**Background**
An operator of dense pallet warehouses stores goods in lanes up to 25 pallets, about 31 m, deep. Forklifts can't drive in. It needs a two-way, battery-powered pallet shuttle cart that runs beneath the pallets on rails and is commanded by radio. The operator runs the carts itself and pays for their repairs. It expects 300 carts a year, each delivered with a short freestanding length of lane for acceptance and training.

**Goals**
- Carry 1,500 kg on pallets that lie 1,200 mm across the lane.
- Raise or lower a pallet within 2.5 s; travel at 0.85 m/s empty and 0.7 m/s laden, or faster.
- Move 80 pallets over the full depth in an eight-hour shift on one charge.
- One person changes the battery without tools; it weighs under 20 kg and suits the operator's 48 V chargers.
- Stop from the handset and from either end. A dead cart can be drawn out from either end.
- The short lane gives at least 1 m of travel, and its ends withstand a hit at working speed.

**Constraints**
- Pallets sag by up to 25 mm in the middle. A stored pallet stands at most 350 mm above the floor.
- A forklift moves the cart between lanes on forks 45 mm thick and 100 mm wide, at 580 mm centres, and may set it down 20 mm off centre.
- The cart is at most 1,300 mm long overall and weighs at most 300 kg.
- Dry indoor warehouse with a concrete floor.
- Making cost of the cart: EUR 9,000.
- The maker is a sheet-metal and machine shop. Its press brake folds up to 3 m, and there is no money for casting patterns or press tools.

# The design

**What 1,500 kg does under a pallet**

I allow 260 kg for the cart. Laden, each of four wheels carries (1,500 + 260) × 9.81 / 4 = 4.3 kN. The lift raises the pallet and about 50 kg of its own beams, 15.2 kN in all, or 3.8 kN at each corner. A sagging pallet doesn't spread this evenly: it bears near the inner edges of whatever lifts it.

**Spending 350 mm of height**

From the floor up I need a tie between the rails (50 mm), a gap for the forks (80, so 35 to spare), 30 from the cart's underside to the running ledge, and 156 from ledge to rail top. That makes 316 mm. The wheels are 120 mm. A 160 mm wheel would add 40 and break the limit.

The rail is one folded profile: a ledge for the wheels, a web, and a top for the pallets. The cover lies 26.5 mm below the rail tops, so a pallet that sags by 25 clears it by 1.5. The lowered treads lie 20 below the rail tops, and a 40 mm stroke brings them 20 above.

**Raising the load without oil**

Hydraulic cylinders would fit, but four have to be kept level and their seals wear, at the operator's expense. Self-locking screws need 15.2 kN × 40 mm / 2.5 s = 243 W at the load. At 30% efficiency that is 810 W from the motor.

I choose cranks with a 20 mm throw on two cross shafts. At both ends of the half turn the load has no lever, and a spring brake holds the shafts. The greatest torque is 15.2 kN × 20 mm = 304 N m, or about 325 with guide friction. A 2.4 N m servo through a 100:1 planetary reducer and 14:26 chains gives 2.4 × 186 × 0.85 = 380 N m. The half turn takes 1.9 s at full speed.

A motor on each shaft would need a second reducer and drive and electronic timing. The cost aim decides for one gearmotor between the shafts, with an equal chain to each. Each chain pulls about 3 kN.

**Where a sagging pallet bears**

The cranks' rollers lie outside the side plates, 460.5 mm from the centre line. A sagging pallet bears at about 350. With cranks alone, each guide pin would take 3.8 kN × 110 mm = 420 N m, which is 280 MPa in a 25 mm pin. So each corner gets a second support at 329.5 mm: a cam on the same shaft with the same harmonic rise, under a roller in a yoke. The load then falls between two supports or, on the tread's inner edge at 305, just inside them, where the crank's roller holds the beam down with 0.7 kN. While lifting, the pins take only the cams' thrust along the lane, at most 1.5 kN each.

Cams and roller tracks are 450 HB wear steel. The beams are folded 5 mm channels with 10 mm seats welded under them.

**Driving one axle**

A 3.2 N m servo, a 16:1 reducer and a 20:24 chain give 3.2 × 19.2 × 0.92 = 56 N m, or 940 N at the rail. Rolling takes about 0.5 kN laden, at 3% of the weight. The speed is 0.98 m/s. The driven axle carries 8.6 kN laden, so at a friction of 0.3 it grips to 2.6 kN, above the 2.2 kN peak, which is kept for braking. Driving the second axle would add a chain for grip that the cart doesn't need.

Each wheel overhangs its bearing by 54 mm. This bends the 35 mm axle with 233 N m, or 65 MPa at the sprocket's keyway before the notch is counted. Braking adds 2.7 kN of chain pull and 1.1 kN at each wheel, and makes it up to 122 MPa. A notch factor of 2.5 gives 305, against a fatigue strength of about 350 for quenched and tempered 42CrMo4. All eight shaft bearings are the same flange unit, a stock size with two dowel holes added, which suits an owner who keeps spares.

**A tub from flat sheet**

At 300 a year, with no money for patterns, the frame is laser-cut and folded steel, welded. The floor is 4 mm. At the 12 mm of the side plates it would weigh 55 kg more and take the cart past 300 kg. The side plates are thick because they hold the bearings' threads. They are drilled, tapped and reamed from one jig after welding, so that weld distortion doesn't shift the shafts. Dowels then place every bearing. Two 130 mm wide ribs under the floor take the forks.

**Set down off centre, stopped at the end**

Four side rollers run between the rail webs with 3.5 mm of play a side. Above each web the rail slopes outward by 22 mm, so a cart set down 25 mm off centre still slides in.

The cart is 1,154 mm long over its bumpers. With 1 m of travel and two 100 mm buffers the lane needs 2,354 mm. I make it 2,500, within the press brake, and get 1,146 mm of travel.

Two buffers take 580 J. The empty cart brings 125 J at 0.98 m/s. The laden one would bring 845 J at that speed, and at 0.8 m/s still 563 J, with only 17 to spare. So the controller limits it to 0.75 m/s, which gives 495 J and leaves 85. The motor mustn't use that up by pushing on: its 2.2 kN peak, less 0.5 of rolling, would add up to 170 J over the buffers' 100 mm. The travel drive is therefore set to push with no more than its rated 940 N, which adds 44 J at most and makes 539. A laden start then takes about 3 s and 1.1 m. Each buffer pushes with 18 kN. Gussets lead this into the cart's side plates; stays on anchored feet lead it from the rail into the floor.

**Power, stops and a dead cart**

A full-depth trip out and back takes about 27 kJ from the battery at 70% efficiency, or 7.5 Wh. Eighty trips and 40 W of electronics for eight hours need 920 Wh. A 48 V, 30 Ah pack holds 1,440. The hatch is screwed to the pack and lifts out with it by two pull-up handles; a blind-mate socket makes the contact. Together they weigh about 17 kg.

A red button at each end and the handset's stop lie in series on a safety relay. It cuts the motors' torque, the brakes' supply and the main contactor. Flush buttons would have to be found with a finger, so both have 40 mm mushroom heads, to be struck with the palm. The heads end 10 mm behind the bumpers' faces, where a flat obstacle doesn't press them. Each end has a towing eye, with a socket beside it where a 24 V pack releases the brakes.

No cable goes onto a moving beam. Those to the end panels pass beneath the axles, held by clips, so that slack falls away from the turning axles.

**Building and repairing it**

The welded tub takes its small fittings and bearings first, then shafts, axles, wheels and cranks. The gearmotors drop in on their brackets, and the chains are closed. End panels follow, then the electrical plate and battery tray. Each beam comes down with its pins and followers on. The tracks, already hanging on the crank rollers, are screwed up to it, and only then are the guide blocks tightened, lined up by their pins. The cover and battery close the cart. Removing these two gives access to the electrics, the chains and the gearmotors. To lift a gearmotor out, the battery tray has to go first, and so does the beam above its bracket's screws.

**Check against the brief**

- Payload 1,500 kg: met by calculation for the cart, with the load centred. The wheels carry 440 kg each against 600 rated; the lift has 380 N m against 325. The rail's ledge and an off-centre load are still to be worked out and tested.
- Lift time: met, 1.9 s plus about 0.2 s for starting and stopping.
- Speed: met, 0.98 m/s empty and 0.75 laden.
- 80 pallets a charge: to be tested, as is radio range at full depth. The estimate is 920 of 1,440 Wh.
- Battery: mass and change met, about 17 kg, no tools. The operator still has to confirm that its 48 V chargers suit lithium iron phosphate.
- Stops: buttons provided, to be tested. The handset's stop fails when the radio link is lost, and the cart drives itself to the lane's entry; the receiver's stop contacts must open then too.
- Recovery: provided only within arm's reach, to be tested. For a cart deep in a lane, a carrier for tow hook and 24 V plug has yet to be designed.
- Short lane: travel met, 1,146 mm. Freestanding: open, as its feet need floor screws, which the operator has yet to allow. End hit: to be tested. Laden, at 0.75 m/s and with the motor still pushing, it brings 539 J of the 580 that the buffers take. This holds only as long as the controller keeps both limits.
- Sag: not shown. Nominal sizes leave only 1.5 mm at the cover; the tolerances have to be added up, and a built lane measured. If they take more, rails and treads must stand higher.
- Stored height: met, 316 mm.
- Forks: met, 35 mm spare. Off-centre setting: met, 25 mm.
- Length: met, 1,154 mm. Mass: to be weighed. The 260 kg is an estimate from carts of this size.
- Dry indoor use: met. The cart is open to weather.
- Cost: not costed, to be done before release. Folded sheet, stock bearings and a single lift motor serve it.

One weak spot I don't accept, and here the design misses a need: off the rails the cart's sides are open, and a hand can reach the cranks, and the chains too when the beams are up. Before release, a safety interlock must keep both motors dead unless the cart stands between its rails. The model doesn't have it. Still to be worked out are the safety sensors that see both rails, their places clear of cranks and beams, and how they join the two channels of the safety relay.

A weak spot I accept: a raised beam's skirt ends level with the tyre's top, so a wheel change means taking the beam off. The rail ledge stays open. It may sink by about 1.5 mm under a wheel, which has to be measured, and 4.3 kN × 43 mm = 185 N m at its fold needs 125 mm of 5 mm S355 to share it. If a calculation shows less, the ledge must be thicker.

design.py (build123d, millimetres) builds the pieces and their assembly, and ends with product, the parts list, where each made piece names the folder of its shop programs. Its other words: bodies: what moves as one, the first standing still; joins: how the copies of a body hold; joints: a tree, each at 0 in the pose drawn; stops: copies that meet at the end of a range; loops: pins that close a linkage; couples: gears, screws, belts and cables; cables: drawn only; order: each copy with the way it comes from, and how far; show: about six seconds of the product at work; stands: false if it is held, hung or bolted down; mounted: what a wall, door or bench holds; along: threaded on before the wire is fixed; carries: the load of its use; yearly: how many are made in a year; spec: the ratings, loads, sizes and flows of such a product; drives: what moves each axis; tools: tool points with their payload. Part 1 of 4:

FILE: design.py
"""Two-way pallet radio shuttle for 1500 kg, standing on a length of its rack lane.
x runs across the lane and y along it, with the buttons toward -y. Heights are measured from the rail ledge."""
import math

from build123d import *


# ---- Body
WIDTH, LENGTH = 960, 1070
LEDGE = 160  # the running surface, above the floor; forks 45 thick pass between the ties and the cart with 35 to spare
BELLY, FLOOR_T, FLOOR_W = -24, 4, 818  # the floor reaches under the flange bearings, to 6 from the rails
FLOOR_TOP = BELLY + FLOOR_T
SIDE_X, SIDE_T, SIDE_TOP, SIDE_NOTCH, SIDE_DIP = 363, 12, 122, 10, 8  # side plates, from their inner faces
SIDE_WAY, SIDE_GROMMET = (476, 42), (16, 10)  # y and z of the cable holes to the bumpers; hole and bore of their grommets
DOWEL = (6, 20)  # ISO 2338, tight in the side plates and the seats
DOWEL_HOLE, DOWEL_DEPTH = 6.2, 13  # the bearing housings, tracks and yokes slip over their dowels
SIDE_OUT = SIDE_X + SIDE_T
WALL_T, WALL_TOP, WALL_FLANGE, SHOULDER = 4, 127, 42, 115
END_Y = LENGTH / 2
INNER_Y = END_Y - WALL_T
CREST_W = 577  # the raised middle of the end walls, which carries the cover
CROSS_Y, CROSS_FLANGE, CROSS_SHOULDER, CROSS_CREST = 336, 34, 70, 476
CHAIN_WINDOW, CHAIN_WINDOW_Z = (36, 28), 13  # for the travel chain's lower strand
GROMMET_X, GROMMET_Z, GROMMET_HOLE, GROMMET_BORE = 176, 94, 30, 24
CLIP_X, CLIP_Z, CLIP_REACH, CLIP_BORE, CLIP_HOLE = (-70, 50), 16, 20, 22, 6.4  # cable clips along the near cross member
DROP_CLIP_Z = 42  # a clip below each grommet leads the cables down, to pass under the axle
RIB_X, RIB_SIZE, GRIP_SIZE = 292, (130, 960, 5), (100, 920, 1)  # wear strips for the forklift's forks, and their anti-slip tape
BED_X, BED_Y, BED_T = (-354, -229), (-125, 226), 8
BED_TOP = FLOOR_TOP + BED_T
TOW_Y, TOW_EYE, TOW_PLATE = 460, 30, (90, 120, 5)  # a towing eye under each end, no lower than the ribs
RESCUE_AT, RESCUE_D, RESCUE_L = (-90, -480), 16, 18  # beside each eye, a socket for the 24 V that opens the brakes

# ---- End panels, each as seen from outside
FASCIA_W, FASCIA_Z, FASCIA_T, SCALLOP_R = 734, (-23, 101), 1.5, 44
NOTCH_W, NOTCH_H, NOTCH_R = 83, (32, 30), 18
FASCIA_SCREW_X, BRACKET_SCREW_X, FASCIA_SCREW_Z = 317, 56, (-12, 91)
NUMBER_AT, NUMBER_D = (-111, 40), 82  # round field for the cart's number
LASER_Z, LASER_WINDOW = 97, (58, 24)
# The laser looks up under the carried pallet, and meets the face of a stored one from 1150 down to 330 ahead
LASER_TILT, LASER_BACK, LASER_BODY, LASER_NOSE, LASER_SCREWS = 10, 3, (71, 30, 33), (57, 20, 5), (18, 21)
DISPLAY_Z, DISPLAY_WINDOW, DISPLAY_FRAME = 44, (41, 26), (47, 34)
BUTTON_Z, BUTTON_FIRST, BUTTON_PITCH, BUTTON_FIELD = 68, 99, 61, 44  # the panels pass over the stop buttons' heads
BUTTON_D, BUTTON_DEPTH = 22, 48  # IEC 60947-5-1, 22 mm
BUTTON_X = [BUTTON_FIRST + i * BUTTON_PITCH for i in range(4)]
STOP_X = BUTTON_X[1]  # the far end has only this button
STOP_HEAD = (40, 32)  # diameter, and height above the wall: 10 less than the bumpers
SENSOR_X, SENSOR_Z, SENSOR_D, SENSOR_DEPTH, SENSOR_FIELD = (-288, 0, 288), -3, 18, 44, 26  # M18 x 1
EYE_IN, EYE_SLOT, EYE_SCREWS, EYE_BODY = 26, (34, 11), 46, (56, 16, 18)  # upward pallet sensors
NEAR_EYES, FAR_EYES = (-98, 129), (-98, 98)
HAT_T, HAT_INSIDE, HAT_DEPTH, HAT_W, HAT_Z = 4, 76, 44, 134, (-18, 116)  # bracket of laser and display
HAT_SCREWS, HAT_PLUG_HOLE, PLUG_D, PLUG_L = 46, 16, 12, 12

# ---- Bumpers and guide rollers
BUMPER_X, BUMPER_LEG, BUMPER_UNDER, BUMPER_TOP, BUMPER_DEPTH, BUMPER_R = 374, 35, 10, 64, 42, 4.5
BUMPER_SCREWS = [(391, 54), (463, 54), (391, -13)]
BUMPER_SINK, BUMPER_HOLE = (13, 9.5), 10.2
BUMPER_EYE, BUMPER_EYE_D = (432, 42), 22  # holds the lane-end sensor on the right, and the aerial on the left
SWIVEL_SIZE, SWIVEL_BALL, SWIVEL_NECK, SWIVEL_SCREWS, SWIVEL_EAR = (32, 14), 26, (21, 3), 40, (10, 8)  # aims the lane-end sensor
AERIAL_SIZE, AERIAL_STUD = (18, 40), (12, 14)
GUSSET_Z, GUSSET_T, GUSSET_SIZE, GUSSET_TOE = (12, 63), 6, (101, 65), 10  # they lead a buffer's 18 kN into the side plate
LIMITER_D, LIMITER_HEAD = 10, (12.5, 1.5)
ROLLER_X, ROLLER_Z, ROLLER_D, ROLLER_W, ROLLER_PIN = 469, 28, 37, 16, (8, 36)
ROLLER_SLOT, ROLLER_TIGHT, ROLLER_BEVEL = (34, 16.4), 0.03, 3

# ---- Cover, hatch and battery
COVER_W, COVER_L, COVER_T, COVER_LIP = 588, 1054, 2.5, 13
COVER_TOP = WALL_TOP + COVER_T
COVER_SCREW_IN, COVER_SCREW_X, COVER_SCREW_BESIDE = 24, 263, 33
HATCH_X, HATCH_SIZE, HATCH_GAP, HATCH_NOTCH = 149, (249, 455), 1.5, (98, 22)
HATCH_SCREWS = (216, 256)
TRAY_SCREW_X, TRAY_SCREW_Y = 134, (-205, 0, 205)
TRAY_T, TRAY_W, TRAY_L, TRAY_FLANGE, TRAY_LIP, TRAY_FEET = 4, 235, 449, 22, 144, (120, 320)
TRAY_WINDOW, TRAY_WINDOW_Y, TRAY_WINDOW_Z = (100, 106), (-166, 0, 166), 58
BATTERY_SIZE = (224, 454, 143)  # 1.5 from the tray all round
BATTERY_RECESS = (14, 94, 128)  # for the tail of each motor, open downward
HANDLE_Y, HANDLE_GRIP = 210, (96, 8, 14)
HANDLE_LEG, HANDLE_COLLAR, HANDLE_SPAN, HANDLE_H, HANDLE_PULL, HANDLE_POCKET = 7, (11, 4), 88, 91, 50, 30
SOCKET_AT, SOCKET_SIZE, SOCKET_PITCH, SOCKET_FOOT = (60, -180), (36, 48, 52), 24, 4
CONTACT_D, CONTACT_L = 8, 16

# ---- Lifting beams
BEAM_IN, BEAM_T, BEAM_TOP, BEAM_SKIRT, BEAM_L, BEAM_END_H = 298, 5, 132, 52, 1058, 14.5
BEAM_W = WIDTH / 2 - BEAM_IN
BEAM_X = BEAM_IN + BEAM_W / 2
APRON_T, APRON_H, BEAM_OPENING, BEAM_RUN_OUT = 4, 51, 30, 10
SEAT_SIZE, SEAT_Y = (160, 210, 10), 235
SEAT_TOP = BEAM_TOP - BEAM_T
SEAT_UNDER = SEAT_TOP - SEAT_SIZE[2]
TREAD_X, TREAD_SIZE, TREAD_T = 391.5, (173, 1064), 3
TREAD_SCREW_X, TREAD_SCREW_Y, TREAD_SPOT = 57, (-510, -262, 262, 510), 12
TREAD_PERIOD, TREAD_FIRST = (88, 76), (-22, -475)
BAR_L, BAR_W, BAR_H, BARS = 42, 4.4, 1.2, 5  # rolled five-bar pattern, drawn with square flanks
# A beam stands on two lines of rollers, 131 apart: the cranks' under its outer edge, and the cams' followers under its inner edge,
# where a sagging pallet bears. So the guide pins take no roll, only the cams' thrust along the lane: 1.5 kN each at most
TRACK_T, TRACK_W, TRACK_BELOW, TRACK_SLOT = 20, 104, 28, (83, 40.1)
TRACK_EARS, TRACK_SCREWS, TRACK_DOWELS = (150, 16), 128, 60
YOKE_X, YOKE_SIZE, YOKE_POCKET, YOKE_DROP = 329.5, (44, 92, 34), (21.2, 52), 21  # the drop is from the seat to the follower's axis
YOKE_SCREWS, YOKE_DOWEL_X, YOKE_PIN_HEAD = 72, 15, (22, 2.5)
GUIDE_X, GUIDE_Y, GUIDE_Z, GUIDE_BLOCK, GUIDE_SCREWS = 398, 160, 34, (44, 76, 64), (54, 24)
M8_SINK, GUIDE_SCREW_Z = (14.5, 9), 58  # all four screws lie below the beam's skirt
BUSH_BORE, BUSH_SEAT, BUSH_TIGHT, BUSH_L, BUSH_FLANGE = 25, 32, 0.06, 32, (39, 3.5)  # ISO 2795, s7 in H7; short, so that the pin can lean in it
PIN_L, PIN_PLAY, PIN_COLLAR, PIN_SPIGOT, PIN_FILLET, PIN_MOUTH = 95, 0.2, (42, 6), (18, 3.5), 3, 14.5

# ---- Travel drive
AXLE_Y, AXLE_D, AXLE_END, WHEEL_TAP = 400, 35, (30, 36), (10, 24)
WHEEL_D, WHEEL_W, WHEEL_X, RIM_D, HUB_SINK, CROWN = 120, 50, 423, 96, (50, 12), 0.4
TYRE_GIVE = 0.2  # the cart's weight flattens the tyres by so much
CAP_SIZE = (40, 8)
AXLE_Z = WHEEL_D / 2
JOURNAL_PLAY, SEAT_PLAY = 0.04, 0.03
TRAVEL_Y, TRAVEL_RATIO, TRAVEL_TEETH, AXLE_TEETH, TRAVEL_LINKS = 171.5, 16, 20, 24, 58

# ---- Lift drive
LIFT_Y, LIFT_Z, LIFT_D, LIFT_END = 264.5, 53, 35, (30, 18)  # the centres leave each chain 2.2 of slack for its shoe
THROW, LIFT_RATIO, PINION_TEETH, LIFT_TEETH, LIFT_LINKS = 20, 100, 14, 26, 62
CRANK_X, CRANK_D, CRANK_L, CRANK_BORE_L, CRANK_SHOULDER = 421, 64, 28, 19, (21, 1)
CAM_BORE, CAM_D, CAM_W = 17, 40, 21  # NUTR17 track roller
CAM_X, CRANK_PIN_D, CRANK_PIN_L = CRANK_X + CRANK_L + CRANK_SHOULDER[1], CAM_BORE - 0.02, CAM_W - 0.3
TRACK_X, FOLLOWER_Z = CAM_X + CAM_W / 2, SEAT_UNDER - YOKE_DROP
DISC_T, DISC_HOLES = 20, (40, 32)  # the cams; their two holes, apart and from the axis, hold them for milling
CRANK_TAP, ROLLER_TAP, PIN_TAP = (8, 18), (8, 17), (12, 22)  # thread and depth
FLAG_X, FLAG_D, FLAG_REACH, FLAG_W, FLAG_T = (-124, -88), 56, 40, 22, 10
# Collars stand on both sides of every cam, and of the sprockets on shafts and axle
COLLAR_BORE, COLLAR_D, COLLAR_W = LIFT_D, 45, 12  # inside the cams' base circle, so that the followers pass over them
SET_SEAT, SET_SCREW_L = (6.2, 3), 8  # the set screw of a flag or collar stands in a seat in the shaft, which times and places it
SWITCH_D, SWITCH_L, SWITCH_GAP = 12, 45, 2

# ---- Gearmotors, chains and bearings
CHAIN_PITCH, CHAIN_ROLLER, CHAIN_INSIDE, CHAIN_W, CHAIN_PLATE, TOOTH_W = 12.7, 8.51, 7.75, 14.6, 11.8, 7.2  # ISO 606 08B-1
CHAIN_PIN, CHAIN_CLIP = (4.45, 17), 3.9  # the pins of the connecting link are longer on the side of its clip
# The pins of one row pass those of the other, the brackets and the beam's skirt by 8, and a clip passes them by 4
INNER_CHAIN, OUTER_CHAIN = -256, -281
GEAR_FACE, GEAR_SHOULDER = -231, 5
MOTOR_SQUARE, MOTOR_PILOT, MOTOR_SHAFT, MOTOR_PCD, MOTOR_FLANGE = 80, 70, 19, 90, 10
MOTOR_PLUGS, MOTOR_PLUG_H = (60, 14), 8  # power and encoder sockets, from the rear end
LIFT_GEAR = dict(d=115, length=148.5, pilot=80, pcd=100, screw=10, shaft=25, reach=55, tap=10, motor=130, width=130, feet=96, z=LIFT_Z, y=0)
TRAVEL_GEAR = dict(d=90, length=122, pilot=60, pcd=70, screw=6, shaft=20, reach=36, tap=8, motor=145, width=96, feet=60, z=AXLE_Z, y=TRAVEL_Y)
ANGLE_SIZE, ANGLE_T, FOOT_SCREWS, FOOT_SLOT = (120, 120), 8, (76, 98), 12  # EN 10056
PILOT_DEPTH, PILOT_LAND = 4.5, 7
SHOE_Y, SHOE_SIZE, SHOE_CROWN, SHOE_SCREWS, SHOE_SCREW_Z = 95, (40, 22, 25), 25, 22, 13
# The slack strands are the near chain's upper and the far chain's lower one. A shoe holds a new chain's pins so far from the line of centres;
# it goes 6 back, and 34 on, which takes up 18 of stretch, 2.3% of the chain
SHOE_LINE, SHOE_TRAVEL = 21, (6, 34)
SHOE_OFF = SHOE_LINE + CHAIN_PLATE / 2
POST_T, POST_H, POST_FOOT, POST_SCREW, POST_OFF = 4, 122, 32, 22, 17
UCF207 = dict(bore=35, side=117, bolts=92, hole=14, flange=15, boss=34, boss_d=90, ring=49, back=1.5, reach=44.4, dowels=104)
KEYS = {20: (6, 6, 3.5, 2.8), 25: (8, 7, 4, 3.3), 30: (8, 7, 4, 3.3), 35: (10, 8, 5, 3.3)}  # DIN 6885: width, height, depth in shaft, in hub
WHEEL_KEY, CRANK_KEY, AXLE_KEY, LIFT_KEY = (441, 28), (430.7, 18), (-243.5, 28), (-268.5, 28)  # middle and length
PINION_KEY, TRAVEL_KEY = (-261, 45), (-251.5, 25)
KEY_TIGHT = 0.03  # P9 in the shafts
LIFT_HUB, AXLE_HUB = (52, INNER_CHAIN - OUTER_CHAIN + TOOTH_W), (56, 32)  # diameter, length with the teeth
TRAVEL_HUB, PINION_HUB = (40, 31.5), (41, 50.5)  # an end screw draws these against the shoulder of the reducer's shaft
HUB_SCREW = 11  # from the row of teeth
DISC_KEYWAY = DISC_T + KEYS[LIFT_D][0]
AXLE_COLLARS = [INNER_CHAIN - (TOOTH_W + COLLAR_W) / 2, INNER_CHAIN + AXLE_HUB[1] + (COLLAR_W - TOOTH_W) / 2]
LIFT_COLLARS = sorted(x + s * (wide + COLLAR_W) / 2 for s in (-1, 1)
                      for x, wide in ((-YOKE_X, DISC_T), (LIFT_KEY[0], LIFT_HUB[1]), (YOKE_X, DISC_T)))

# ---- Electrics
STANDOFF_L = 12
DECK_Z = BELLY + STANDOFF_L
PLATE_X, PLATE_Y, PLATE_T, PLATE_SCREWS = (-227, 28), (-246, -64), 4, [(x, y) for x in (-187, 12) for y in (-234, -78)]
PLATE_TOP = DECK_Z + PLATE_T
DIN_Y, DIN_X, DIN_SCREWS = -112, (-227, 27), (-200, -100, 0)  # EN 60715, 35 x 7.5
DIN_UNITS = {"PLC": (-183, 88), "Safety relay": (-127, 22.5), "Radio receiver": (-97, 35), "Converter": (-61, 35),
             "Precharge relay": (-32.5, 21), "Main switch": (-12, 18), "Fuse holder": (11, 27)}  # middle and width
DIN_SHOULDER, DIN_NOSE = 55.5, 70
SERVO_X, SERVO_Y, SERVO_SIZE, SERVO_SCREWS = -136, (-181, -222), (130, 32, 76), 142
SERVO_PLUGS = {"encoder": 9, "motor": -16, "stop": -35, "CAN": -53}
CONTACTOR_AT, CONTACTOR_SIZE, CONTACTOR_SCREWS, CONTACTOR_STUDS = (-23, -203), (48, 54), 62, 24
RESISTOR_AT, RESISTOR_SIZE, RESISTOR_SCREWS, RESISTOR_FOOT = (-112, -306), (140, 40, 20), 152, 2
BOARD_AT, BOARD_SIZE, BOARD_T, BOARD_SCREWS = (145, -454), (150, 62), 1.6, (138, 50)
PLUGS = {"trunk": (-42, 21), "display": (-12, 21), "laser": (6, 21), "left eye": (24, 21), "right eye": (42, 21),
         "start": (-46, 2), "mode": (34, 2), "reset": (56, 2), "left": (-50, -12), "middle": (-50, -23), "right": (50, -14)}

# ---- Rack lane
# The rail tops stand 20 over the lowered treads and 26 over the cover, for pallets that sag by 25; the raised treads stand 20 over them
GAUGE, RAIL_T, RAIL_BEND, RAIL_H, RAIL_LEDGE, RAIL_LIP, RAIL_TOP = 982, 5, 7.5, 156, 76, 30, 76  # the guide rollers have 3.5 a side
RAIL_FLARE = (22, 30)  # the sloping shoulder leads the cart in when the forklift is up to 25 off centre
SHIM_T, SHIMS = 1, 3  # at each arm; from none to six set the gauge
RAIL_L, LANE_Y = 2500, -100  # two pallet places of a lane that may be 25 long, and their middle
TIE_Y, TIE_L, TIE_SECTION, TIE_WALL = 720, 1280, 50, 3
ARM_T, ARM_TOP, ARM_FLANGE, ARM_FOOT, ARM_SCREWS = 5, 118, 50, 432, (55, 100)
ARM_X, ARM_FLANGE_LOW = GAUGE / 2 + RAIL_T + SHIMS * SHIM_T, ARM_SCREWS[0] - 20
STAY_T, STAY_BASE, STAY_TOE, SOLE_SIZE = 6, 240, 15, (110, 250, 10)
ANCHOR_HOLE, ANCHOR_GRID, ANCHOR_Y = 15, (70, 185), 132  # for four concrete screws 12 x 90, set on site; 5 kN on each
STAY_X, SOLE_TOP = ARM_X + ARM_T + STAY_T / 2, SOLE_SIZE[2] - LEDGE
STOP_T, STOP_RIM, STOP_Z, STOP_REACH = 12, 6, (-40, 100), 116  # end plates
# A pair of buffers takes 580 J: the empty cart at 0.98 m/s, or the laden one at its 0.75 m/s, with the motor still pushing at its rated torque
BUFFER_AT, BUFFER_SIZE, BUFFER_STUD = BUMPER_EYE, (70, 100), (12, 30)  # on the axis of the lane-end sensor
BOLT_BACK = 35
RUN = [LANE_Y + s * (RAIL_L / 2 - BUFFER_SIZE[1] - END_Y - BUMPER_DEPTH) for s in (-1, 1)]

# ---- Metric screws: pitch, clearance hole, socket, cap head, countersunk head, button head, hexagon
PITCH = {3: 0.5, 4: 0.7, 6: 1, 8: 1.25, 10: 1.5, 12: 1.75}
CLEAR = {3: 3.4, 4: 4.5, 6: 6.6, 8: 9, 10: 11, 12: 13.5}
SOCKET = {3: 2, 4: 2.5, 6: 4, 8: 5, 10: 6, 12: 8}
CAP_HEAD = {6: (10, 5), 8: (13, 6)}
SUNK_HOLE = {3: 3.4, 4: 5.5, 6: 6.6, 8: 9, 10: 11, 12: 13.5}
SUNK_HEAD = 2.24
PAN_HEAD = {3: (5.6, 2.4), 4: (8, 3.1), 8: (14, 4.4)}
HEXAGON = {6: (10, 4), 8: (13, 6.8), 10: (16, 6.4), 12: (18, 7.5)}
CLINCH_HOLE, STANDOFF_HOLE = 8.7, {3: 4.2, 4: 7.1}

SIDES = (-1, 1)
CORNERS = [(sx, sy) for sy in SIDES for sx in SIDES]


# ---------------------------------------------------------------- patterns, sections and cutters
def grid(across, along, middle=(0, 0)):
    return [(middle[0] + sx * across / 2, middle[1] + sy * along / 2) for sx, sy in CORNERS]


def bolt_square(pcd):
    return grid(pcd / math.sqrt(2), pcd / math.sqrt(2))


def mirrored(half):
    return half + [(-x, y) for x, y in reversed(half)]


def pitch_radius(teeth):
    return CHAIN_PITCH / 2 / math.sin(math.pi / teeth)


def core_hole(d):
    return round(d - PITCH[d] + 0.001, 1)


def core_depth(d, depth):
    return depth + 3 * PITCH[d]


def cover_screws(eyes):
    """x of the cover's screws along one end wall."""
    return [-COVER_SCREW_X, eyes[0] - COVER_SCREW_BESIDE, 0, eyes[1] + COVER_SCREW_BESIDE, COVER_SCREW_X]


def folded(line, t, radius=None):
    """Section of a sheet t thick that lies to the right of line; the inside radius of its bends is t unless given."""
    radius = radius or t
    points = [Vector(p) for p in line]
    ways = [(b - a).normalized() for a, b in zip(points, points[1:])]
    rights = [Vector(w.Y, -w.X) * t for w in ways]
    mitres = [(a + b) / (1 + a.dot(b) / t ** 2) for a, b in zip(rights, rights[1:])]
    back = [p + shift for p, shift in zip(points, [rights[0], *mitres, rights[-1]])]
    with BuildSketch() as section:
        Polygon(*[(p.X, p.Y) for p in back + points[::-1]], align=None)
        for i in range(1, len(points) - 1):
            inside, outside = (points[i], back[i]) if ways[i - 1].cross(ways[i]).Z > 0 else (back[i], points[i])
            fillet(section.vertices().sort_by_distance(inside)[0], radius)
            fillet(section.vertices().sort_by_distance(outside)[0], radius + t)
    return section.sketch


def profile(*points):
    """Half section of a round piece, from (diameter, z), to revolve about z."""
    with BuildSketch(Plane.XZ) as section:
        with BuildLine():
            Polyline(*[(d / 2, z) for d, z in points], close=True)
        make_face()
    return section.sketch


def tapped(d, depth):
    """A blind tapped hole, down from z = 0."""
    core, bottom = core_hole(d), core_depth(d, depth)
    tip = bottom + core / 2 * math.tan(math.radians(20))
    with BuildPart() as hole:
        revolve(profile((0, 0), (d, 0), (d, -depth), (core, -depth), (core, -bottom), (0, -tip)), Axis.Z)
    return hole.part


def countersunk(d, depth, hole=None):
    """The hole for an ISO 10642 screw, down from z = 0."""
    head, hole = SUNK_HEAD * d, hole or SUNK_HOLE[d]
    with BuildPart() as sink:
        revolve(profile((0, 0), (head, 0), (hole, (hole - head) / 2), (hole, -depth), (0, -depth)), Axis.Z)
    return sink.part


def run_out(middle, length, by=10):
    """Middle and length of a keyway that goes on through the shaft's end."""
    return middle + math.copysign(by / 2, middle), length + by


def keyseat(d, middle, length):
    """A keyway on the +x side of a shaft along z."""
    width, _, depth, _ = KEYS[d]
    with BuildPart() as seat:
        with BuildSketch(Plane.YZ.offset(d / 2 - depth)):
            with Locations((0, middle)):
                SlotOverall(length, width - KEY_TIGHT, rotation=90)
        extrude(amount=d)
    return seat.part


def keyed_bore(d):
    """Section of a hub's bore, with its keyway toward +x."""
    width, _, _, depth = KEYS[d]
    with BuildSketch() as bore:
        Circle(d / 2)
        Rectangle(d / 2 + depth, width, align=(Align.MIN, Align.CENTER))
    return bore.sketch


def milled_keyway(d):
    """Section of a keyway toward +x whose end has the cutter's radius."""
    width, _, _, depth = KEYS[d]
    with BuildSketch() as keyway:
        SlotCenterPoint((d / 2 - 3, 0), (d / 2 + depth, 0), width)
    return keyway.sketch


def set_seats(d, places):
    """The places of the set screws' seats on the +x side of a shaft along z."""
    return [Plane((d / 2, 0, z), z_dir=(1, 0, 0)) for z in places]


LOW = (Align.CENTER, Align.CENTER, Align.MIN)
HIGH = (Align.CENTER, Align.CENTER, Align.MAX)


# ---------------------------------------------------------------- welded tub
BEARING_PLACES = [(s * y, z) for s in SIDES for y, z in ((AXLE_Y, AXLE_Z), (LIFT_Y, LIFT_Z))]
SIDE_TAPS = {12: [p for place in BEARING_PLACES for p in grid(UCF207["bolts"], UCF207["bolts"], place)],
             8: [p for s in SIDES for p in grid(*GUIDE_SCREWS, (s * GUIDE_Y, GUIDE_SCREW_Z))]}
SIDE_DOWELS = [(y + s * UCF207["dowels"] / 2, z) for y, z in BEARING_PLACES for s in SIDES]


def make_side_plate():
    """Tapped and reamed after welding; two dowels place each flange bearing."""
    with BuildPart() as plate:
        with BuildSketch():
            with Locations((0, (SIDE_TOP + FLOOR_TOP) / 2)):
                Rectangle(2 * INNER_Y, SIDE_TOP - FLOOR_TOP)
            with Locations(*[(s * INNER_Y, SIDE_TOP) for s in SIDES]):  # room for the beams' aprons
                RectangleRounded(2 * SIDE_NOTCH, 2 * (SIDE_TOP - CROSS_SHOULDER), 3, mode=Mode.SUBTRACT)
            with Locations(*[(s * SEAT_Y, SIDE_TOP) for s in SIDES]):  # room for the beams' seats
                RectangleRounded(SEAT_SIZE[1] + SIDE_NOTCH, 2 * SIDE_DIP, 3, mode=Mode.SUBTRACT)
            with Locations(*[(s * SIDE_WAY[0], SIDE_WAY[1]) for s in SIDES]):
                Circle(SIDE_GROMMET[0] / 2, mode=Mode.SUBTRACT)
            with Locations(*BEARING_PLACES):
                Circle(UCF207["bore"] / 2 + 3, mode=Mode.SUBTRACT)
        extrude(amount=SIDE_T)
        for d, places in (*SIDE_TAPS.items(), (DOWEL[0], SIDE_DOWELS)):
            with Locations(*places):
                Hole(d / 2)
    return plate.part


def make_wall_gusset():
    """Lies in the corner between the side plate, x = 0, and the end wall, y = 0, behind a bumper."""
    (wide, long), toe = GUSSET_SIZE, GUSSET_TOE
    with BuildPart() as gusset:
        with BuildSketch():
            Polygon((toe, 0), (wide, 0), (wide, toe), (toe, long), (0, long), (0, toe), align=None)
        extrude(amount=GUSSET_T / 2, both=True)
    return gusset.part


BOARD_HOLES = grid(*BOARD_SCREWS) + [(0, 0)]
BOARD_STUDS = [(s * (BOARD_AT[0] + x), s * (BOARD_AT[1] + y)) for s in (1, -1) for x, y in BOARD_HOLES]
TRAY_FOOT_SCREWS = grid(*TRAY_FEET, (HATCH_X, 0))
SOCKET_SCREWS = [(SOCKET_AT[0], SOCKET_AT[1] + s * (SOCKET_SIZE[1] / 2 + 6)) for s in SIDES]
RESISTOR_FEET = [(RESISTOR_AT[0] + s * RESISTOR_SCREWS / 2, RESISTOR_AT[1]) for s in SIDES]
FLOOR_TAPS = TRAY_FOOT_SCREWS + SOCKET_SCREWS + RESISTOR_FEET
TOW_EYES, RESCUE_SOCKETS = [(0, s * TOW_Y) for s in SIDES], [(s * RESCUE_AT[0], s * RESCUE_AT[1]) for s in (1, -1)]


def make_floor_pan():
    with BuildPart() as pan:
        with BuildSketch():
            Rectangle(FLOOR_W, 2 * INNER_Y)
        extrude(amount=FLOOR_T)
        tips = [(d + 3, places) for d, places in BED_TAPS.items()]  # room for the tips of the screws in the drive bed
        for d, places in ((STANDOFF_HOLE[3], BOARD_STUDS), (STANDOFF_HOLE[4], PLATE_SCREWS), (4, FLOOR_TAPS), (TOW_EYE, TOW_EYES),
                          (RESCUE_D + 0.5, RESCUE_SOCKETS), *tips):
            with Locations(*places):
                Hole(d / 2)
    return pan.part


def make_tow_plate():
    """Doubles the floor round a towing eye."""
    with BuildPart() as plate:
        with BuildSketch():
            RectangleRounded(*TOW_PLATE[:2], 20)
            Circle(TOW_EYE / 2, mode=Mode.SUBTRACT)
        extrude(amount=TOW_PLATE[2])
    return plate.part


SWIVEL_HOLES = [(BUMPER_EYE[0] + s * SWIVEL_SCREWS / 2, BUMPER_EYE[1]) for s in SIDES]


def end_wall(eyes, buttons, near):
    """The outer face is y = 0, and the top flange points inward, to +y."""
    leg = BUMPER_X + BUMPER_LEG
    with BuildPart() as wall:
        with BuildSketch(Plane.XZ):
            Polygon(*mirrored([(leg, BELLY), (leg, BUMPER_UNDER), (WIDTH / 2, BUMPER_UNDER), (WIDTH / 2, SHOULDER)]), align=None)
            with Locations((0, LASER_Z)):
                Rectangle(*LASER_WINDOW, mode=Mode.SUBTRACT)
            if near:
                with Locations((0, DISPLAY_Z)):
                    Rectangle(*DISPLAY_WINDOW, mode=Mode.SUBTRACT)
                with Locations((-BUMPER_EYE[0], BUMPER_EYE[1])):
                    Circle(AERIAL_STUD[0] / 2 + 0.25, mode=Mode.SUBTRACT)
            for d, places in ((BUTTON_D + 0.5, [(x, BUTTON_Z) for x in buttons]), (SENSOR_D + 0.5, [(x, SENSOR_Z) for x in SENSOR_X]),
                              (BUMPER_EYE_D, [BUMPER_EYE]), (CLINCH_HOLE, [(s * x, z) for s in SIDES for x, z in BUMPER_SCREWS]),
                              (4, [(s * FASCIA_SCREW_X, z) for s in SIDES for z in FASCIA_SCREW_Z]),
                              (CLEAR[4], [(s * BRACKET_SCREW_X, z) for s in SIDES for z in FASCIA_SCREW_Z])):
                with Locations(*places):
                    Circle(d / 2, mode=Mode.SUBTRACT)
        extrude(amount=-WALL_T)
        with BuildSketch(Plane.YZ):
            add(folded([(0, SHOULDER), (0, WALL_TOP), (WALL_FLANGE, WALL_TOP)], WALL_T))
        extrude(amount=CREST_W / 2, both=True)
        with BuildSketch(Plane.XY.offset(WALL_TOP)):
            with Locations(*[(x, EYE_IN) for x in eyes]):
                Rectangle(*EYE_SLOT)
            with Locations(*[(x, COVER_SCREW_IN) for x in cover_screws(eyes)]):
                Circle(4 / 2)
        extrude(amount=-WALL_T, mode=Mode.SUBTRACT)
        with Locations(*[(x + s * EYE_SCREWS / 2, EYE_IN, WALL_TOP) for x in eyes for s in SIDES]):
            add(countersunk(3, WALL_T), mode=Mode.SUBTRACT)
        with Locations(*[Plane((x, 0, z), z_dir=(0, -1, 0)) for x, z in SWIVEL_HOLES]):
            add(countersunk(4, WALL_T), mode=Mode.SUBTRACT)
    return wall.part


def make_near_wall():
    return end_wall(NEAR_EYES, BUTTON_X, near=True)


def make_far_wall():
    return end_wall(FAR_EYES, [STOP_X], near=False)


def make_cross_member():
    """A channel whose flanges point to +y. Either way round it has a window for the chain and a hole for the cables."""
    with BuildPart() as member:
        with BuildSketch(Plane.YZ):
            add(folded([(CROSS_FLANGE, FLOOR_TOP), (0, FLOOR_TOP), (0, WALL_TOP), (CROSS_FLANGE, WALL_TOP)], WALL_T))
        extrude(amount=SIDE_X, both=True)
        with Locations(*[(s * SIDE_X, 0, CROSS_SHOULDER) for s in SIDES]):  # room for the beams' skirts and the chain's upper strand
            Box(2 * SIDE_X - CROSS_CREST, 3 * CROSS_FLANGE, WALL_TOP, align=LOW, mode=Mode.SUBTRACT)
        with BuildSketch(Plane.XZ):
            with Locations(*[(s * INNER_CHAIN, CHAIN_WINDOW_Z) for s in SIDES]):
                RectangleRounded(*CHAIN_WINDOW, WALL_T)
            with Locations(*[(s * GROMMET_X, GROMMET_Z) for s in SIDES]):
                Circle(GROMMET_HOLE / 2)
            with Locations(*[(x, LIFT_Z) for x in FLAG_X]):
                Circle(SWITCH_D / 2 + 0.25)
            with Locations(*[(-x, CLIP_Z) for x in CLIP_X], *[(s * GROMMET_X, DROP_CLIP_Z) for s in SIDES]):
                Circle(CLIP_HOLE / 2)
        extrude(amount=-WALL_T, mode=Mode.SUBTRACT)
    return member.part


def foot_screws(gear):
    return [(GEAR_FACE - x, gear["y"] + s * gear["feet"] / 2) for x in FOOT_SCREWS for s in SIDES]


# The shoes' brackets, as x of the face, y, and the way to the foot: each stands in the other chain's row, where that is free
POSTS = [(x + s * POST_OFF, s * SHOE_Y, s) for x, s in zip((INNER_CHAIN, OUTER_CHAIN), SIDES)]
BED_TAPS = {8: foot_screws(LIFT_GEAR) + foot_screws(TRAVEL_GEAR),
            6: [(x + way * POST_SCREW, y + s * SHOE_SCREWS / 2) for x, y, way in POSTS for s in SIDES]}


def make_drive_bed():
    with BuildPart() as bed:
        with BuildSketch():
            with Locations((sum(BED_X) / 2, sum(BED_Y) / 2)):
                RectangleRounded(BED_X[1] - BED_X[0], BED_Y[1] - BED_Y[0], 8)
        extrude(amount=BED_T)
        for d, places in BED_TAPS.items():
            with Locations(*places):
                Hole(d / 2)
    return bed.part


def make_fork_rib():
    with BuildPart() as rib:
        with BuildSketch():
            RectangleRounded(*RIB_SIZE[:2], 20)
        extrude(amount=RIB_SIZE[2])
    return rib.part


def make_grip_tape():
    with BuildPart() as tape:
        Box(*GRIP_SIZE, align=HIGH)
    return tape.part


# ---------------------------------------------------------------- panels, cover and bumpers
def fascia(buttons, display):
    low, high = FASCIA_Z
    with BuildPart() as panel:
        with BuildSketch():
            with Locations((0, (low + high) / 2)):
                Rectangle(FASCIA_W, high - low)
            with Locations(*[(s * FASCIA_W / 2, z) for s in SIDES for z in FASCIA_Z]):
                Circle(SCALLOP_R, mode=Mode.SUBTRACT)
            for z, deep in zip(FASCIA_Z, NOTCH_H):
                with Locations((0, z)):
                    RectangleRounded(NOTCH_W, 2 * deep, NOTCH_R, mode=Mode.SUBTRACT)
            with Locations(NUMBER_AT):
                Circle(NUMBER_D / 2, mode=Mode.SUBTRACT)
            with Locations(((buttons[0] + buttons[-1]) / 2, BUTTON_Z)):
                if len(buttons) > 1:
                    SlotCenterToCenter(buttons[-1] - buttons[0], BUTTON_FIELD, mode=Mode.SUBTRACT)
                else:
                    Circle(BUTTON_FIELD / 2, mode=Mode.SUBTRACT)
            if display:
                with Locations((0, DISPLAY_Z)):
                    RectangleRounded(*DISPLAY_FRAME, 2, mode=Mode.SUBTRACT)
            with Locations(*[(x, SENSOR_Z) for x in SENSOR_X if x]):
                Circle(SENSOR_FIELD / 2, mode=Mode.SUBTRACT)
            with Locations(*[(s * x, z) for s in SIDES for x in (FASCIA_SCREW_X, BRACKET_SCREW_X) for z in FASCIA_SCREW_Z]):
                Circle(CLEAR[4] / 2, mode=Mode.SUBTRACT)
        extrude(amount=FASCIA_T)
    return panel.part


def make_near_fascia():
    return fascia(BUTTON_X, display=True)


def make_far_fascia():
    return fascia([STOP_X], display=False)


LASER_AXIS = (0, -math.cos(math.radians(LASER_TILT)), math.sin(math.radians(LASER_TILT)))
LASER_FRAME = Plane((0, LASER_BACK, LASER_Z), x_dir=(1, 0, 0), z_dir=LASER_AXIS)  # the front of its body, from the wall's inner face
LASER_TAPS = [(-HAT_INSIDE / 2, s * LASER_SCREWS[0] / 2, -LASER_SCREWS[1]) for s in SIDES]
LASER_HOLES = [tuple(LASER_FRAME.from_local_coords(p))[1:] for p in LASER_TAPS]


def make_sensor_bracket():
    """A hat section whose brims lie on the inside of the end wall, at y = 0. The display is screwed to its back and the laser, at a slant, to one flank."""
    low, high = HAT_Z
    with BuildPart() as hat:
        with BuildSketch(Plane.XY.offset(low)):
            add(folded(mirrored([(-HAT_W / 2, HAT_T), (-HAT_INSIDE / 2 - HAT_T, HAT_T), (-HAT_INSIDE / 2 - HAT_T, HAT_DEPTH + HAT_T)]), HAT_T))
        extrude(amount=high - low)
        with BuildSketch(Plane.XZ):
            with Locations(*[(s * BRACKET_SCREW_X, z) for s in SIDES for z in FASCIA_SCREW_Z]):
                Circle(4 / 2)
            with Locations(*[(s * HAT_SCREWS / 2, DISPLAY_Z) for s in SIDES]):
                Circle(CLEAR[4] / 2)
            with Locations((0, LASER_Z - (HAT_DEPTH - LASER_BACK) * math.tan(math.radians(LASER_TILT))), (0, DISPLAY_Z)):
                Circle(HAT_PLUG_HOLE / 2)
            with Locations((0, low)):  # the middle sensor's lead
                SlotCenterToCenter(2 * (SENSOR_Z - low), HAT_PLUG_HOLE, rotation=90)
        extrude(amount=-HAT_DEPTH - HAT_T, mode=Mode.SUBTRACT)
        with BuildSketch(Plane.YZ.offset(-HAT_INSIDE / 2)):
            with Locations(*LASER_HOLES):
                Circle(CLEAR[4] / 2)
        extrude(amount=-HAT_T, mode=Mode.SUBTRACT)
    return hat.part


EYES = [(x, EYE_IN - END_Y) for x in NEAR_EYES] + [(-x, END_Y - EYE_IN) for x in FAR_EYES]
TRAY_TOP_SCREWS = [(HATCH_X + s * TRAY_SCREW_X, y) for s in SIDES for y in TRAY_SCREW_Y]
COVER_SCREWS = ([(x, COVER_SCREW_IN - END_Y) for x in cover_screws(NEAR_EYES)]
                + [(-x, END_Y - COVER_SCREW_IN) for x in cover_screws(FAR_EYES)] + TRAY_TOP_SCREWS)


def make_cover():
    """The top face is z = 0."""
    with BuildPart() as cover:
        with BuildSketch(Plane.XZ):
            add(folded(mirrored([(-COVER_W / 2, -COVER_LIP), (-COVER_W / 2, 0)]), COVER_T))
        extrude(amount=COVER_L / 2, both=True)
        with BuildSketch():
            with Locations((HATCH_X, 0)):
                RectangleRounded(HATCH_SIZE[0] + 2 * HATCH_GAP, HATCH_SIZE[1] + 2 * HATCH_GAP, 2)
            with Locations(*EYES):
                RectangleRounded(*EYE_SLOT, 1.5)
        extrude(amount=-COVER_T, mode=Mode.SUBTRACT)
        with Locations(*COVER_SCREWS):
            add(countersunk(4, COVER_T), mode=Mode.SUBTRACT)
    return cover.part


def make_hatch():
    """Screwed to the battery, and lifted out with it by the handles that pull up through its notches. The top face is z = 0."""
    with BuildPart() as hatch:
        with BuildSketch():
            RectangleRounded(*HATCH_SIZE, 1.5)
            with Locations(*[(0, s * HATCH_SIZE[1] / 2) for s in SIDES]):
                RectangleRounded(HATCH_NOTCH[0], 2 * HATCH_NOTCH[1], 2, mode=Mode.SUBTRACT)
        extrude(amount=-COVER_T)
        with Locations(*grid(*HATCH_SCREWS)):
            add(countersunk(4, COVER_T), mode=Mode.SUBTRACT)
    return hatch.part


def make_battery_tray():
    """The underside is z = 0. Its top flanges carry the cover along the hatch."""
    high, side = WALL_TOP - FLOOR_TOP, TRAY_W / 2
    with BuildPart() as tray:
        with BuildSketch(Plane.XZ):
            add(folded(mirrored([(side + TRAY_FLANGE, high - TRAY_T), (side, high - TRAY_T), (side, 0)]), TRAY_T))
        extrude(amount=TRAY_L / 2, both=True)
        with BuildSketch(Plane.YZ):
            add(folded(mirrored([(TRAY_L / 2 + 2 * TRAY_T, TRAY_LIP), (TRAY_L / 2 + 2 * TRAY_T, 0)]), TRAY_T))
        extrude(amount=side - 4 * TRAY_T, both=True)
        with BuildSketch(Plane.YZ):
            with Locations(*[(y, TRAY_WINDOW_Z - FLOOR_TOP) for y in TRAY_WINDOW_Y]):
                RectangleRounded(*TRAY_WINDOW, 8)
        extrude(amount=side, both=True, mode=Mode.SUBTRACT)
        with Locations(*[(x - HATCH_X, y, high) for x, y in TRAY_TOP_SCREWS]):
            Hole(4 / 2, TRAY_T)
        with Locations(*[(x - HATCH_X, y, TRAY_T) for x, y in SOCKET_SCREWS]):
            Hole(SUNK_HOLE[4] / 2, TRAY_T)
        with Locations(*[(x, y, TRAY_T) for x, y in grid(*TRAY_FEET)]):
            add(countersunk(4, TRAY_T), mode=Mode.SUBTRACT)
    return tray.part


def make_bumper():
    """Counterbored from both faces, so that it suits every corner. The guide roller runs in its slot; the stroke at the lane's end is the buffer's."""
    out, leg = WIDTH / 2, BUMPER_X + BUMPER_LEG
    with BuildPart() as block:
        with BuildSketch() as outline:
            Polygon((BUMPER_X, BELLY), (leg, BELLY), (leg, BUMPER_UNDER), (out, BUMPER_UNDER), (out, BUMPER_TOP), (BUMPER_X, BUMPER_TOP), align=None)
            fillet(outline.vertices(), BUMPER_R)
            with Locations((out, ROLLER_Z)):
                RectangleRounded(2 * ROLLER_SLOT[0], ROLLER_SLOT[1], BUMPER_R, mode=Mode.SUBTRACT)
            with Locations(BUMPER_EYE):
                Circle(BUMPER_EYE_D / 2, mode=Mode.SUBTRACT)
        extrude(amount=BUMPER_DEPTH / 2, both=True)
        for face in (Plane.XY.offset(BUMPER_DEPTH / 2), Plane.XY.offset(-BUMPER_DEPTH / 2).reverse()):
            with Locations(*[Plane((x, z, face.origin.Z), z_dir=face.z_dir) for x, z in BUMPER_SCREWS]):
                CounterBoreHole(BUMPER_HOLE / 2, BUMPER_SINK[0] / 2, BUMPER_SINK[1], BUMPER_DEPTH)
        with Locations(Plane((ROLLER_X, BUMPER_UNDER, 0), z_dir=(0, -1, 0))):
            Hole((ROLLER_PIN[0] - ROLLER_TIGHT) / 2, ROLLER_PIN[1] + 1)
    return block.part


# ---------------------------------------------------------------- axles and wheels
def make_axle():
    """Turns in UCF207 bearings; both axles have the sprocket's keyway and the seats for its collars."""
    d, seat, end = AXLE_D - JOURNAL_PLAY, AXLE_END[0] - SEAT_PLAY, WHEEL_X + AXLE_END[1]
    half = [(0, end), (seat - 2, end), (seat, end - 1), (seat, WHEEL_X), (d - 1, WHEEL_X), (d, WHEEL_X - 0.5)]
    with BuildPart() as axle:
        revolve(profile(*half, *[(u, -z) for u, z in reversed(half)]), Axis.Z)
        add(keyseat(AXLE_D, *AXLE_KEY), mode=Mode.SUBTRACT)
        with Locations(*set_seats(AXLE_D, AXLE_COLLARS)):
            Hole(SET_SEAT[0] / 2, SET_SEAT[1])
        for s in SIDES:
            add(keyseat(AXLE_END[0], s * WHEEL_KEY[0], WHEEL_KEY[1]), mode=Mode.SUBTRACT)
            with Locations(Plane((0, 0, s * end), z_dir=(0, 0, s))):
                add(tapped(*WHEEL_TAP), mode=Mode.SUBTRACT)
    return axle.part


def make_wheel_hub():
    """The steel centre of a bought drive wheel, bored, keyed and recessed by its supplier."""
    bore, (sink, deep) = AXLE_END[0], HUB_SINK
    with BuildPart() as hub:
        revolve(profile((bore + 1.6, 0), (RIM_D, 0), (RIM_D, WHEEL_W), (sink + 2, WHEEL_W), (sink, WHEEL_W - 1),
                        (sink, WHEEL_W - deep), (bore, WHEEL_W - deep), (bore, 0.8)), Axis.Z)
        extrude(keyed_bore(bore), amount=WHEEL_W, mode=Mode.SUBTRACT)
    return hub.part


def make_axle_cap():
    """Draws the wheel against the axle's shoulder."""
    with BuildPart() as cap:
        Cylinder(CAP_SIZE[0] / 2, CAP_SIZE[1], align=LOW)
        Hole(CLEAR[10] / 2)
    return cap.part


def make_tyre():
    """Cast onto the hub and turned true, with a slight crown."""
    edge, crest = WHEEL_D - 2 * CROWN, WHEEL_D + 2 * TYRE_GIVE
    with BuildPart() as tyre:
        revolve(profile((RIM_D, 0), (edge, 0), (crest, WHEEL_W / 3), (crest, 2 * WHEEL_W / 3), (edge, WHEEL_W), (RIM_D, WHEEL_W)), Axis.Z)
        fillet(tyre.edges().filter_by(GeomType.CIRCLE).filter_by(lambda e: abs(e.radius - edge / 2) < 0.01), 2)
    return tyre.part


# ---------------------------------------------------------------- lift
def make_lift_shaft():
    """Turns in UCF207 bearings. The cams' keyways lie opposite all the others and the seats, which times cranks, cams and flags."""
    d, seat, end = LIFT_D - JOURNAL_PLAY, LIFT_END[0] - SEAT_PLAY, CRANK_X + LIFT_END[1]
    half = [(0, end), (seat - 2, end), (seat, end - 1), (seat, CRANK_X), (d - 1, CRANK_X), (d, CRANK_X - 0.5)]
    with BuildPart() as shaft:
        revolve(profile(*half, *[(u, -z) for u, z in reversed(half)]), Axis.Z)
        add(keyseat(LIFT_D, *LIFT_KEY), mode=Mode.SUBTRACT)
        with Locations(*set_seats(LIFT_D, [*FLAG_X, *LIFT_COLLARS])):
            Hole(SET_SEAT[0] / 2, SET_SEAT[1])
        for s in SIDES:
            add(keyseat(LIFT_D, s * YOKE_X, DISC_KEYWAY), rotation=(0, 0, 180), mode=Mode.SUBTRACT)
            add(keyseat(LIFT_END[0], *run_out(s * CRANK_KEY[0], CRANK_KEY[1])), mode=Mode.SUBTRACT)
            with Locations(Plane((0, 0, s * end), z_dir=(0, 0, s))):
                add(tapped(*CRANK_TAP), mode=Mode.SUBTRACT)
    return shaft.part


def make_crank():
    """A keyed cup for the shaft's end, with the pin for an NUTR17 roller opposite the key."""
    bore = LIFT_END[0]
    pin_end = CRANK_L + CRANK_SHOULDER[1] + CRANK_PIN_L
    with BuildPart() as crank:
        revolve(profile((bore + 1.6, 0), (CRANK_D - 2, 0), (CRANK_D, 1), (CRANK_D, CRANK_L), (0, CRANK_L),
                        (0, CRANK_BORE_L), (bore, CRANK_BORE_L), (bore, 0.8)), Axis.Z)
        extrude(milled_keyway(bore), amount=CRANK_BORE_L, mode=Mode.SUBTRACT)
        with Locations((-THROW, 0, CRANK_L)):
            Cylinder(CRANK_SHOULDER[0] / 2, CRANK_SHOULDER[1], align=LOW)
            Cylinder(CRANK_PIN_D / 2, pin_end - CRANK_L, align=LOW)
        chamfer(crank.faces().sort_by(Axis.Z)[-1].edges(), 0.5)
        with Locations((-THROW, 0, pin_end)):
            add(tapped(*ROLLER_TAP), mode=Mode.SUBTRACT)
        with Locations((0, 0, CRANK_L)):
            add(countersunk(8, CRANK_L), mode=Mode.SUBTRACT)
    return crank.part

def cam_point(degrees, outside=0):
    """The point of a cam's flank that bears on the follower so far from the top of the stroke. It rises as the crank's roller does, with the same play."""
    a = math.radians(degrees)
    centre = Vector(FOLLOWER_Z - LIFT_Z + THROW * (1 + math.cos(a)), 0)
    normal = Vector(centre.X, THROW * math.sin(a)).normalized()
    return (centre + normal * (outside - TRACK_SLOT[1] / 2)).rotate(Axis.Z, degrees)


DISC_SCREWS = [(DISC_HOLES[1], s * DISC_HOLES[0] / 2) for s in SIDES]


def make_lift_cam():
    """Its lobe and keyway are toward +x. The pressure angle is 18.5 degrees at most."""
    with BuildPart() as cam:
        with BuildSketch():
            with BuildLine():
                Spline(*[cam_point(a) for a in range(0, 360, 10)], periodic=True)
            make_face()
            add(milled_keyway(LIFT_D), mode=Mode.SUBTRACT)
            with Locations(*DISC_SCREWS):
                Circle(CLEAR[6] / 2, mode=Mode.SUBTRACT)
        extrude(amount=DISC_T / 2, both=True)
        with Locations((0, 0, DISC_T / 2)):
            CounterSinkHole(LIFT_D / 2, LIFT_D / 2 + 0.5, DISC_T, 90)
    return cam.part


def make_shaft_collar():
    half, bore = COLLAR_W / 2, COLLAR_BORE
    with BuildPart() as collar:
        revolve(profile((bore, 0.5 - half), (bore + 1, -half), (COLLAR_D - 1, -half), (COLLAR_D, 0.5 - half),
                        (COLLAR_D, half - 0.5), (COLLAR_D - 1, half), (bore + 1, half), (bore, half - 0.5)), Axis.Z)
        with Locations(Plane.YZ):
            Cylinder(6 / 2, COLLAR_D, align=LOW, mode=Mode.SUBTRACT)
    return collar.part


def make_lift_flag():
    """Its lobe, toward +y, passes an inductive switch."""
    with BuildPart() as flag:
        with BuildSketch():
            Circle(FLAG_REACH)
            Rectangle(FLAG_W, FLAG_REACH, align=(Align.CENTER, Align.MIN), mode=Mode.INTERSECT)
            Circle(FLAG_D / 2)
            Circle(LIFT_D / 2 + 0.1, mode=Mode.SUBTRACT)
        extrude(amount=FLAG_T / 2, both=True)
        with Locations(Plane.YZ):
            Cylinder(6 / 2, FLAG_D, align=LOW, mode=Mode.SUBTRACT)
    return flag.part


def gear_bracket(gear):
    """A length of steel angle. The reducer's pilot seats in its back, x = 0, and slots in its foot tighten the travel chain or bring the lift shafts into step."""
    (foot, high), middle = ANGLE_SIZE, gear["z"] - BED_TOP
    with BuildPart() as bracket:
        with BuildSketch(Plane.XZ):
            Polygon((0, 0), (foot, 0), (foot, ANGLE_T), (ANGLE_T, ANGLE_T), (ANGLE_T, high), (0, high), align=None)
        extrude(amount=gear["width"] / 2, both=True)
        with Locations(Plane((0, 0, middle), z_dir=(-1, 0, 0))):
            CounterBoreHole(gear["pilot"] / 2 - PILOT_LAND, gear["pilot"] / 2, PILOT_DEPTH, ANGLE_T)
        with Locations(*[Plane((ANGLE_T, y, middle + z), z_dir=(1, 0, 0)) for y, z in bolt_square(gear["pcd"])]):
            add(countersunk(gear["screw"], ANGLE_T), mode=Mode.SUBTRACT)
        with Locations(Plane((0, 0, middle), z_dir=(1, 0, 0))):
            Cone(gear["pilot"] / 2 + 0.5, gear["pilot"] / 2, 0.5, align=LOW, mode=Mode.SUBTRACT)
        with BuildSketch():
            with Locations(*[(x, s * gear["feet"] / 2) for x in FOOT_SCREWS for s in SIDES]):
                SlotCenterToCenter(FOOT_SLOT, CLEAR[8], rotation=90)
        extrude(amount=ANGLE_T, mode=Mode.SUBTRACT)
    return bracket.part


def make_lift_bracket():
    return gear_bracket(LIFT_GEAR)


def make_travel_bracket():
    return gear_bracket(TRAVEL_GEAR)


def make_shoe_bracket():
    """The shoe lies on the face x = 0, in the upper slots for the near chain and in the lower ones for the far chain."""
    back, on = SHOE_TRAVEL
    slots = [LIFT_Z - BED_TOP + s * (SHOE_OFF + SHOE_SCREW_Z + (back - on) / 2) for s in SIDES]
    with BuildPart() as post:
        with BuildSketch(Plane.XZ):
            add(folded([(POST_FOOT, 0), (0, 0), (0, POST_H)], POST_T))
        extrude(amount=SHOE_SIZE[0] / 2, both=True)
        with Locations(*[(POST_SCREW, s * SHOE_SCREWS / 2) for s in SIDES]):
            Hole(CLEAR[6] / 2)
        with BuildSketch(Plane.YZ):
            with Locations(*[(s * SHOE_SCREWS / 2, z) for s in SIDES for z in slots]):
                SlotCenterToCenter(back + on, CLEAR[6], rotation=90)
        extrude(amount=POST_T, mode=Mode.SUBTRACT)
    return post.part


def make_chain_shoe():
    """Pushes a chain's unloaded strand inward to take up its slack."""
    long, high, thick = SHOE_SIZE
    with BuildPart() as shoe:
        with BuildSketch():
            Rectangle(long, high, align=(Align.CENTER, Align.MIN))
            with Locations((0, SHOE_CROWN)):
                Circle(SHOE_CROWN, mode=Mode.INTERSECT)
        extrude(amount=thick)
        with Locations(*[(s * SHOE_SCREWS / 2, SHOE_SCREW_Z) for s in SIDES]):
            Hole(6 / 2)
    return shoe.part


def make_guide_block():
    """Floats on its screws until the beam hangs on the rollers, so that its pin lines it up before it is screwed tight."""
    deep, wide, high = GUIDE_BLOCK
    back = SIDE_OUT - GUIDE_X
    with BuildPart() as block:
        with Locations((back + deep / 2, 0, 0)):
            Box(deep, wide, high, align=LOW)
        revolve(profile((0, 0), (BUSH_SEAT, 0), (BUSH_SEAT, high - 0.8), (BUSH_SEAT + 1.6, high), (0, high)), Axis.Z, mode=Mode.SUBTRACT)
        with Locations(*[Plane((back + deep, y, z), z_dir=(1, 0, 0)) for y, z in grid(*GUIDE_SCREWS, (0, GUIDE_SCREW_Z - GUIDE_Z))]):
            CounterBoreHole(CLEAR[8] / 2, M8_SINK[0] / 2, M8_SINK[1], deep)
    return block.part


def make_guide_bush():
    """The underside of its flange is z = 0."""
    flange, thick = BUSH_FLANGE
    d, low = BUSH_SEAT + BUSH_TIGHT, thick - BUSH_L
    with BuildPart() as bush:
        revolve(profile((BUSH_BORE, low), (d - 1, low), (d, low + 0.5), (d, 0), (flange, 0), (flange, thick),
                        (BUSH_BORE + 2, thick), (BUSH_BORE, thick - 1)), Axis.Z)
    return bush.part


def make_guide_pin():
    """Hangs from its collar, whose top is z = 0."""
    d, (collar, thick), spigot, high = BUSH_BORE - PIN_PLAY, PIN_COLLAR, PIN_SPIGOT[0] - SEAT_PLAY, PIN_SPIGOT[1]
    with BuildPart() as pin:
        revolve(profile((0, high), (spigot - 1, high), (spigot, high - 0.5), (spigot, 0), (collar, 0), (collar, -thick),
                        (d, -thick), (d, 3 - PIN_L), (d - 3, -PIN_L), (0, -PIN_L)), Axis.Z)
        fillet(pin.edges().filter_by(GeomType.CIRCLE).filter_by(lambda e: abs(e.radius - d / 2) < 0.01).sort_by(Axis.Z)[-1], PIN_FILLET)
        with Locations((0, 0, high)):
            add(tapped(*PIN_TAP), mode=Mode.SUBTRACT)
            Cone(0, PIN_MOUTH / 2, PIN_MOUTH / 2, align=HIGH, mode=Mode.SUBTRACT)
    return pin.part


TREAD_SCREWS = [(s * TREAD_SCREW_X, y) for s in SIDES for y in TREAD_SCREW_Y]
# Screws and dowels of a track and a yoke, as x and y on the far right seat
TRACK_SCREWS_AT, TRACK_DOWELS_AT, YOKE_SCREWS_AT, YOKE_DOWELS_AT = [
    [(x, LIFT_Y + s * apart / 2) for s in SIDES]
    for x, apart in ((TRACK_X, TRACK_SCREWS), (TRACK_X, TRACK_DOWELS), (YOKE_X, YOKE_SCREWS), (YOKE_X + YOKE_DOWEL_X, YOKE_SCREWS))]
SEAT_HOLES = {8: TRACK_SCREWS_AT + YOKE_SCREWS_AT, DOWEL[0]: TRACK_DOWELS_AT + YOKE_DOWELS_AT}
BEAM_RUN_OUTS = [(x - BEAM_X, s * y) for places in SEAT_HOLES.values() for x, y in places for s in SIDES]


def make_lifting_beam():
    """A channel, open downward; +x is outboard and the top face is z = 0."""
    with BuildPart() as beam:
        with BuildSketch(Plane.XZ):
            add(folded(mirrored([(-BEAM_W / 2, -BEAM_SKIRT), (-BEAM_W / 2, 0)]), BEAM_T))
        extrude(amount=BEAM_L / 2, both=True)
        with BuildSketch():  # openings through which the seats are drilled
            with Locations(*[(GUIDE_X - BEAM_X, s * GUIDE_Y) for s in SIDES]):
                Circle(BEAM_OPENING / 2)
            with Locations(*BEAM_RUN_OUTS):
                Circle(BEAM_RUN_OUT / 2)
        extrude(amount=-BEAM_T, mode=Mode.SUBTRACT)
        with Locations(*[(TREAD_X - BEAM_X + x, y) for x, y in TREAD_SCREWS]):
            Hole(4 / 2)
    return beam.part


def make_beam_end():
    with BuildPart() as end:
        with BuildSketch() as outline:
            Rectangle(BEAM_W, BEAM_END_H, align=(Align.CENTER, Align.MAX))
            fillet(outline.vertices().group_by(Axis.Y)[-1], 2 * BEAM_T)
        extrude(amount=BEAM_T / 2, both=True)
    return end.part


def make_beam_apron():
    """Slides behind the end wall, so that the raised beam leaves no gap for a finger."""
    with BuildPart() as apron:
        with BuildSketch() as outline:
            Rectangle(BEAM_W - 2 * BEAM_T, APRON_H, align=(Align.CENTER, Align.MAX))
            fillet(outline.vertices(), BEAM_T)
        extrude(amount=APRON_T / 2, both=True)
    return apron.part


def beam_seat(hand):
    """Spans from a track to a yoke under the channel; tapped and reamed after welding. The top face is z = 0."""
    thick = SEAT_SIZE[2]
    with BuildPart() as seat:
        with BuildSketch():
            RectangleRounded(*SEAT_SIZE[:2], thick / 2)
            with Locations(*[(TREAD_X - BEAM_X + s * TREAD_SCREW_X, hand * (TREAD_SCREW_Y[2] - SEAT_Y)) for s in SIDES]):
                Circle(thick / 2, mode=Mode.SUBTRACT)
        extrude(amount=-thick)
        for d, places in SEAT_HOLES.items():
            with Locations(*[(x - BEAM_X, hand * (y - SEAT_Y)) for x, y in places]):
                Hole(d / 2)
        with Locations((GUIDE_X - BEAM_X, hand * (GUIDE_Y - SEAT_Y))):
            add(countersunk(PIN_TAP[0], thick, PIN_SPIGOT[0]), mode=Mode.SUBTRACT)
    return seat.part


def make_right_seat():
    return beam_seat(1)


def make_left_seat():
    return beam_seat(-1)


def make_cam_track():
    """The crank's roller runs in the slot, about the origin, so that the beam can neither drop nor lift off. Its ears are screwed up to the seat."""
    top, (wide, high) = SEAT_UNDER - LIFT_Z + THROW, TRACK_EARS
    with BuildPart() as track:
        with BuildSketch() as outline:
            Polygon(*mirrored([(TRACK_W / 2, -TRACK_BELOW), (TRACK_W / 2, top - high), (wide / 2, top - high), (wide / 2, top)]), align=None)
            fillet(outline.vertices().group_by(Axis.Y)[1].sort_by(Axis.X)[1:3], 4)
            fillet(outline.vertices().group_by(Axis.Y)[0], TRACK_BELOW - 3)
            SlotOverall(*TRACK_SLOT, mode=Mode.SUBTRACT)
        extrude(amount=TRACK_T / 2, both=True)
        for d, apart, deep in ((CLEAR[8], TRACK_SCREWS, high), (DOWEL_HOLE, TRACK_DOWELS, DOWEL_DEPTH)):
            with Locations(*[Plane((s * apart / 2, top, 0), z_dir=(0, 1, 0)) for s in SIDES]):
                Hole(d / 2, deep)
    return track.part
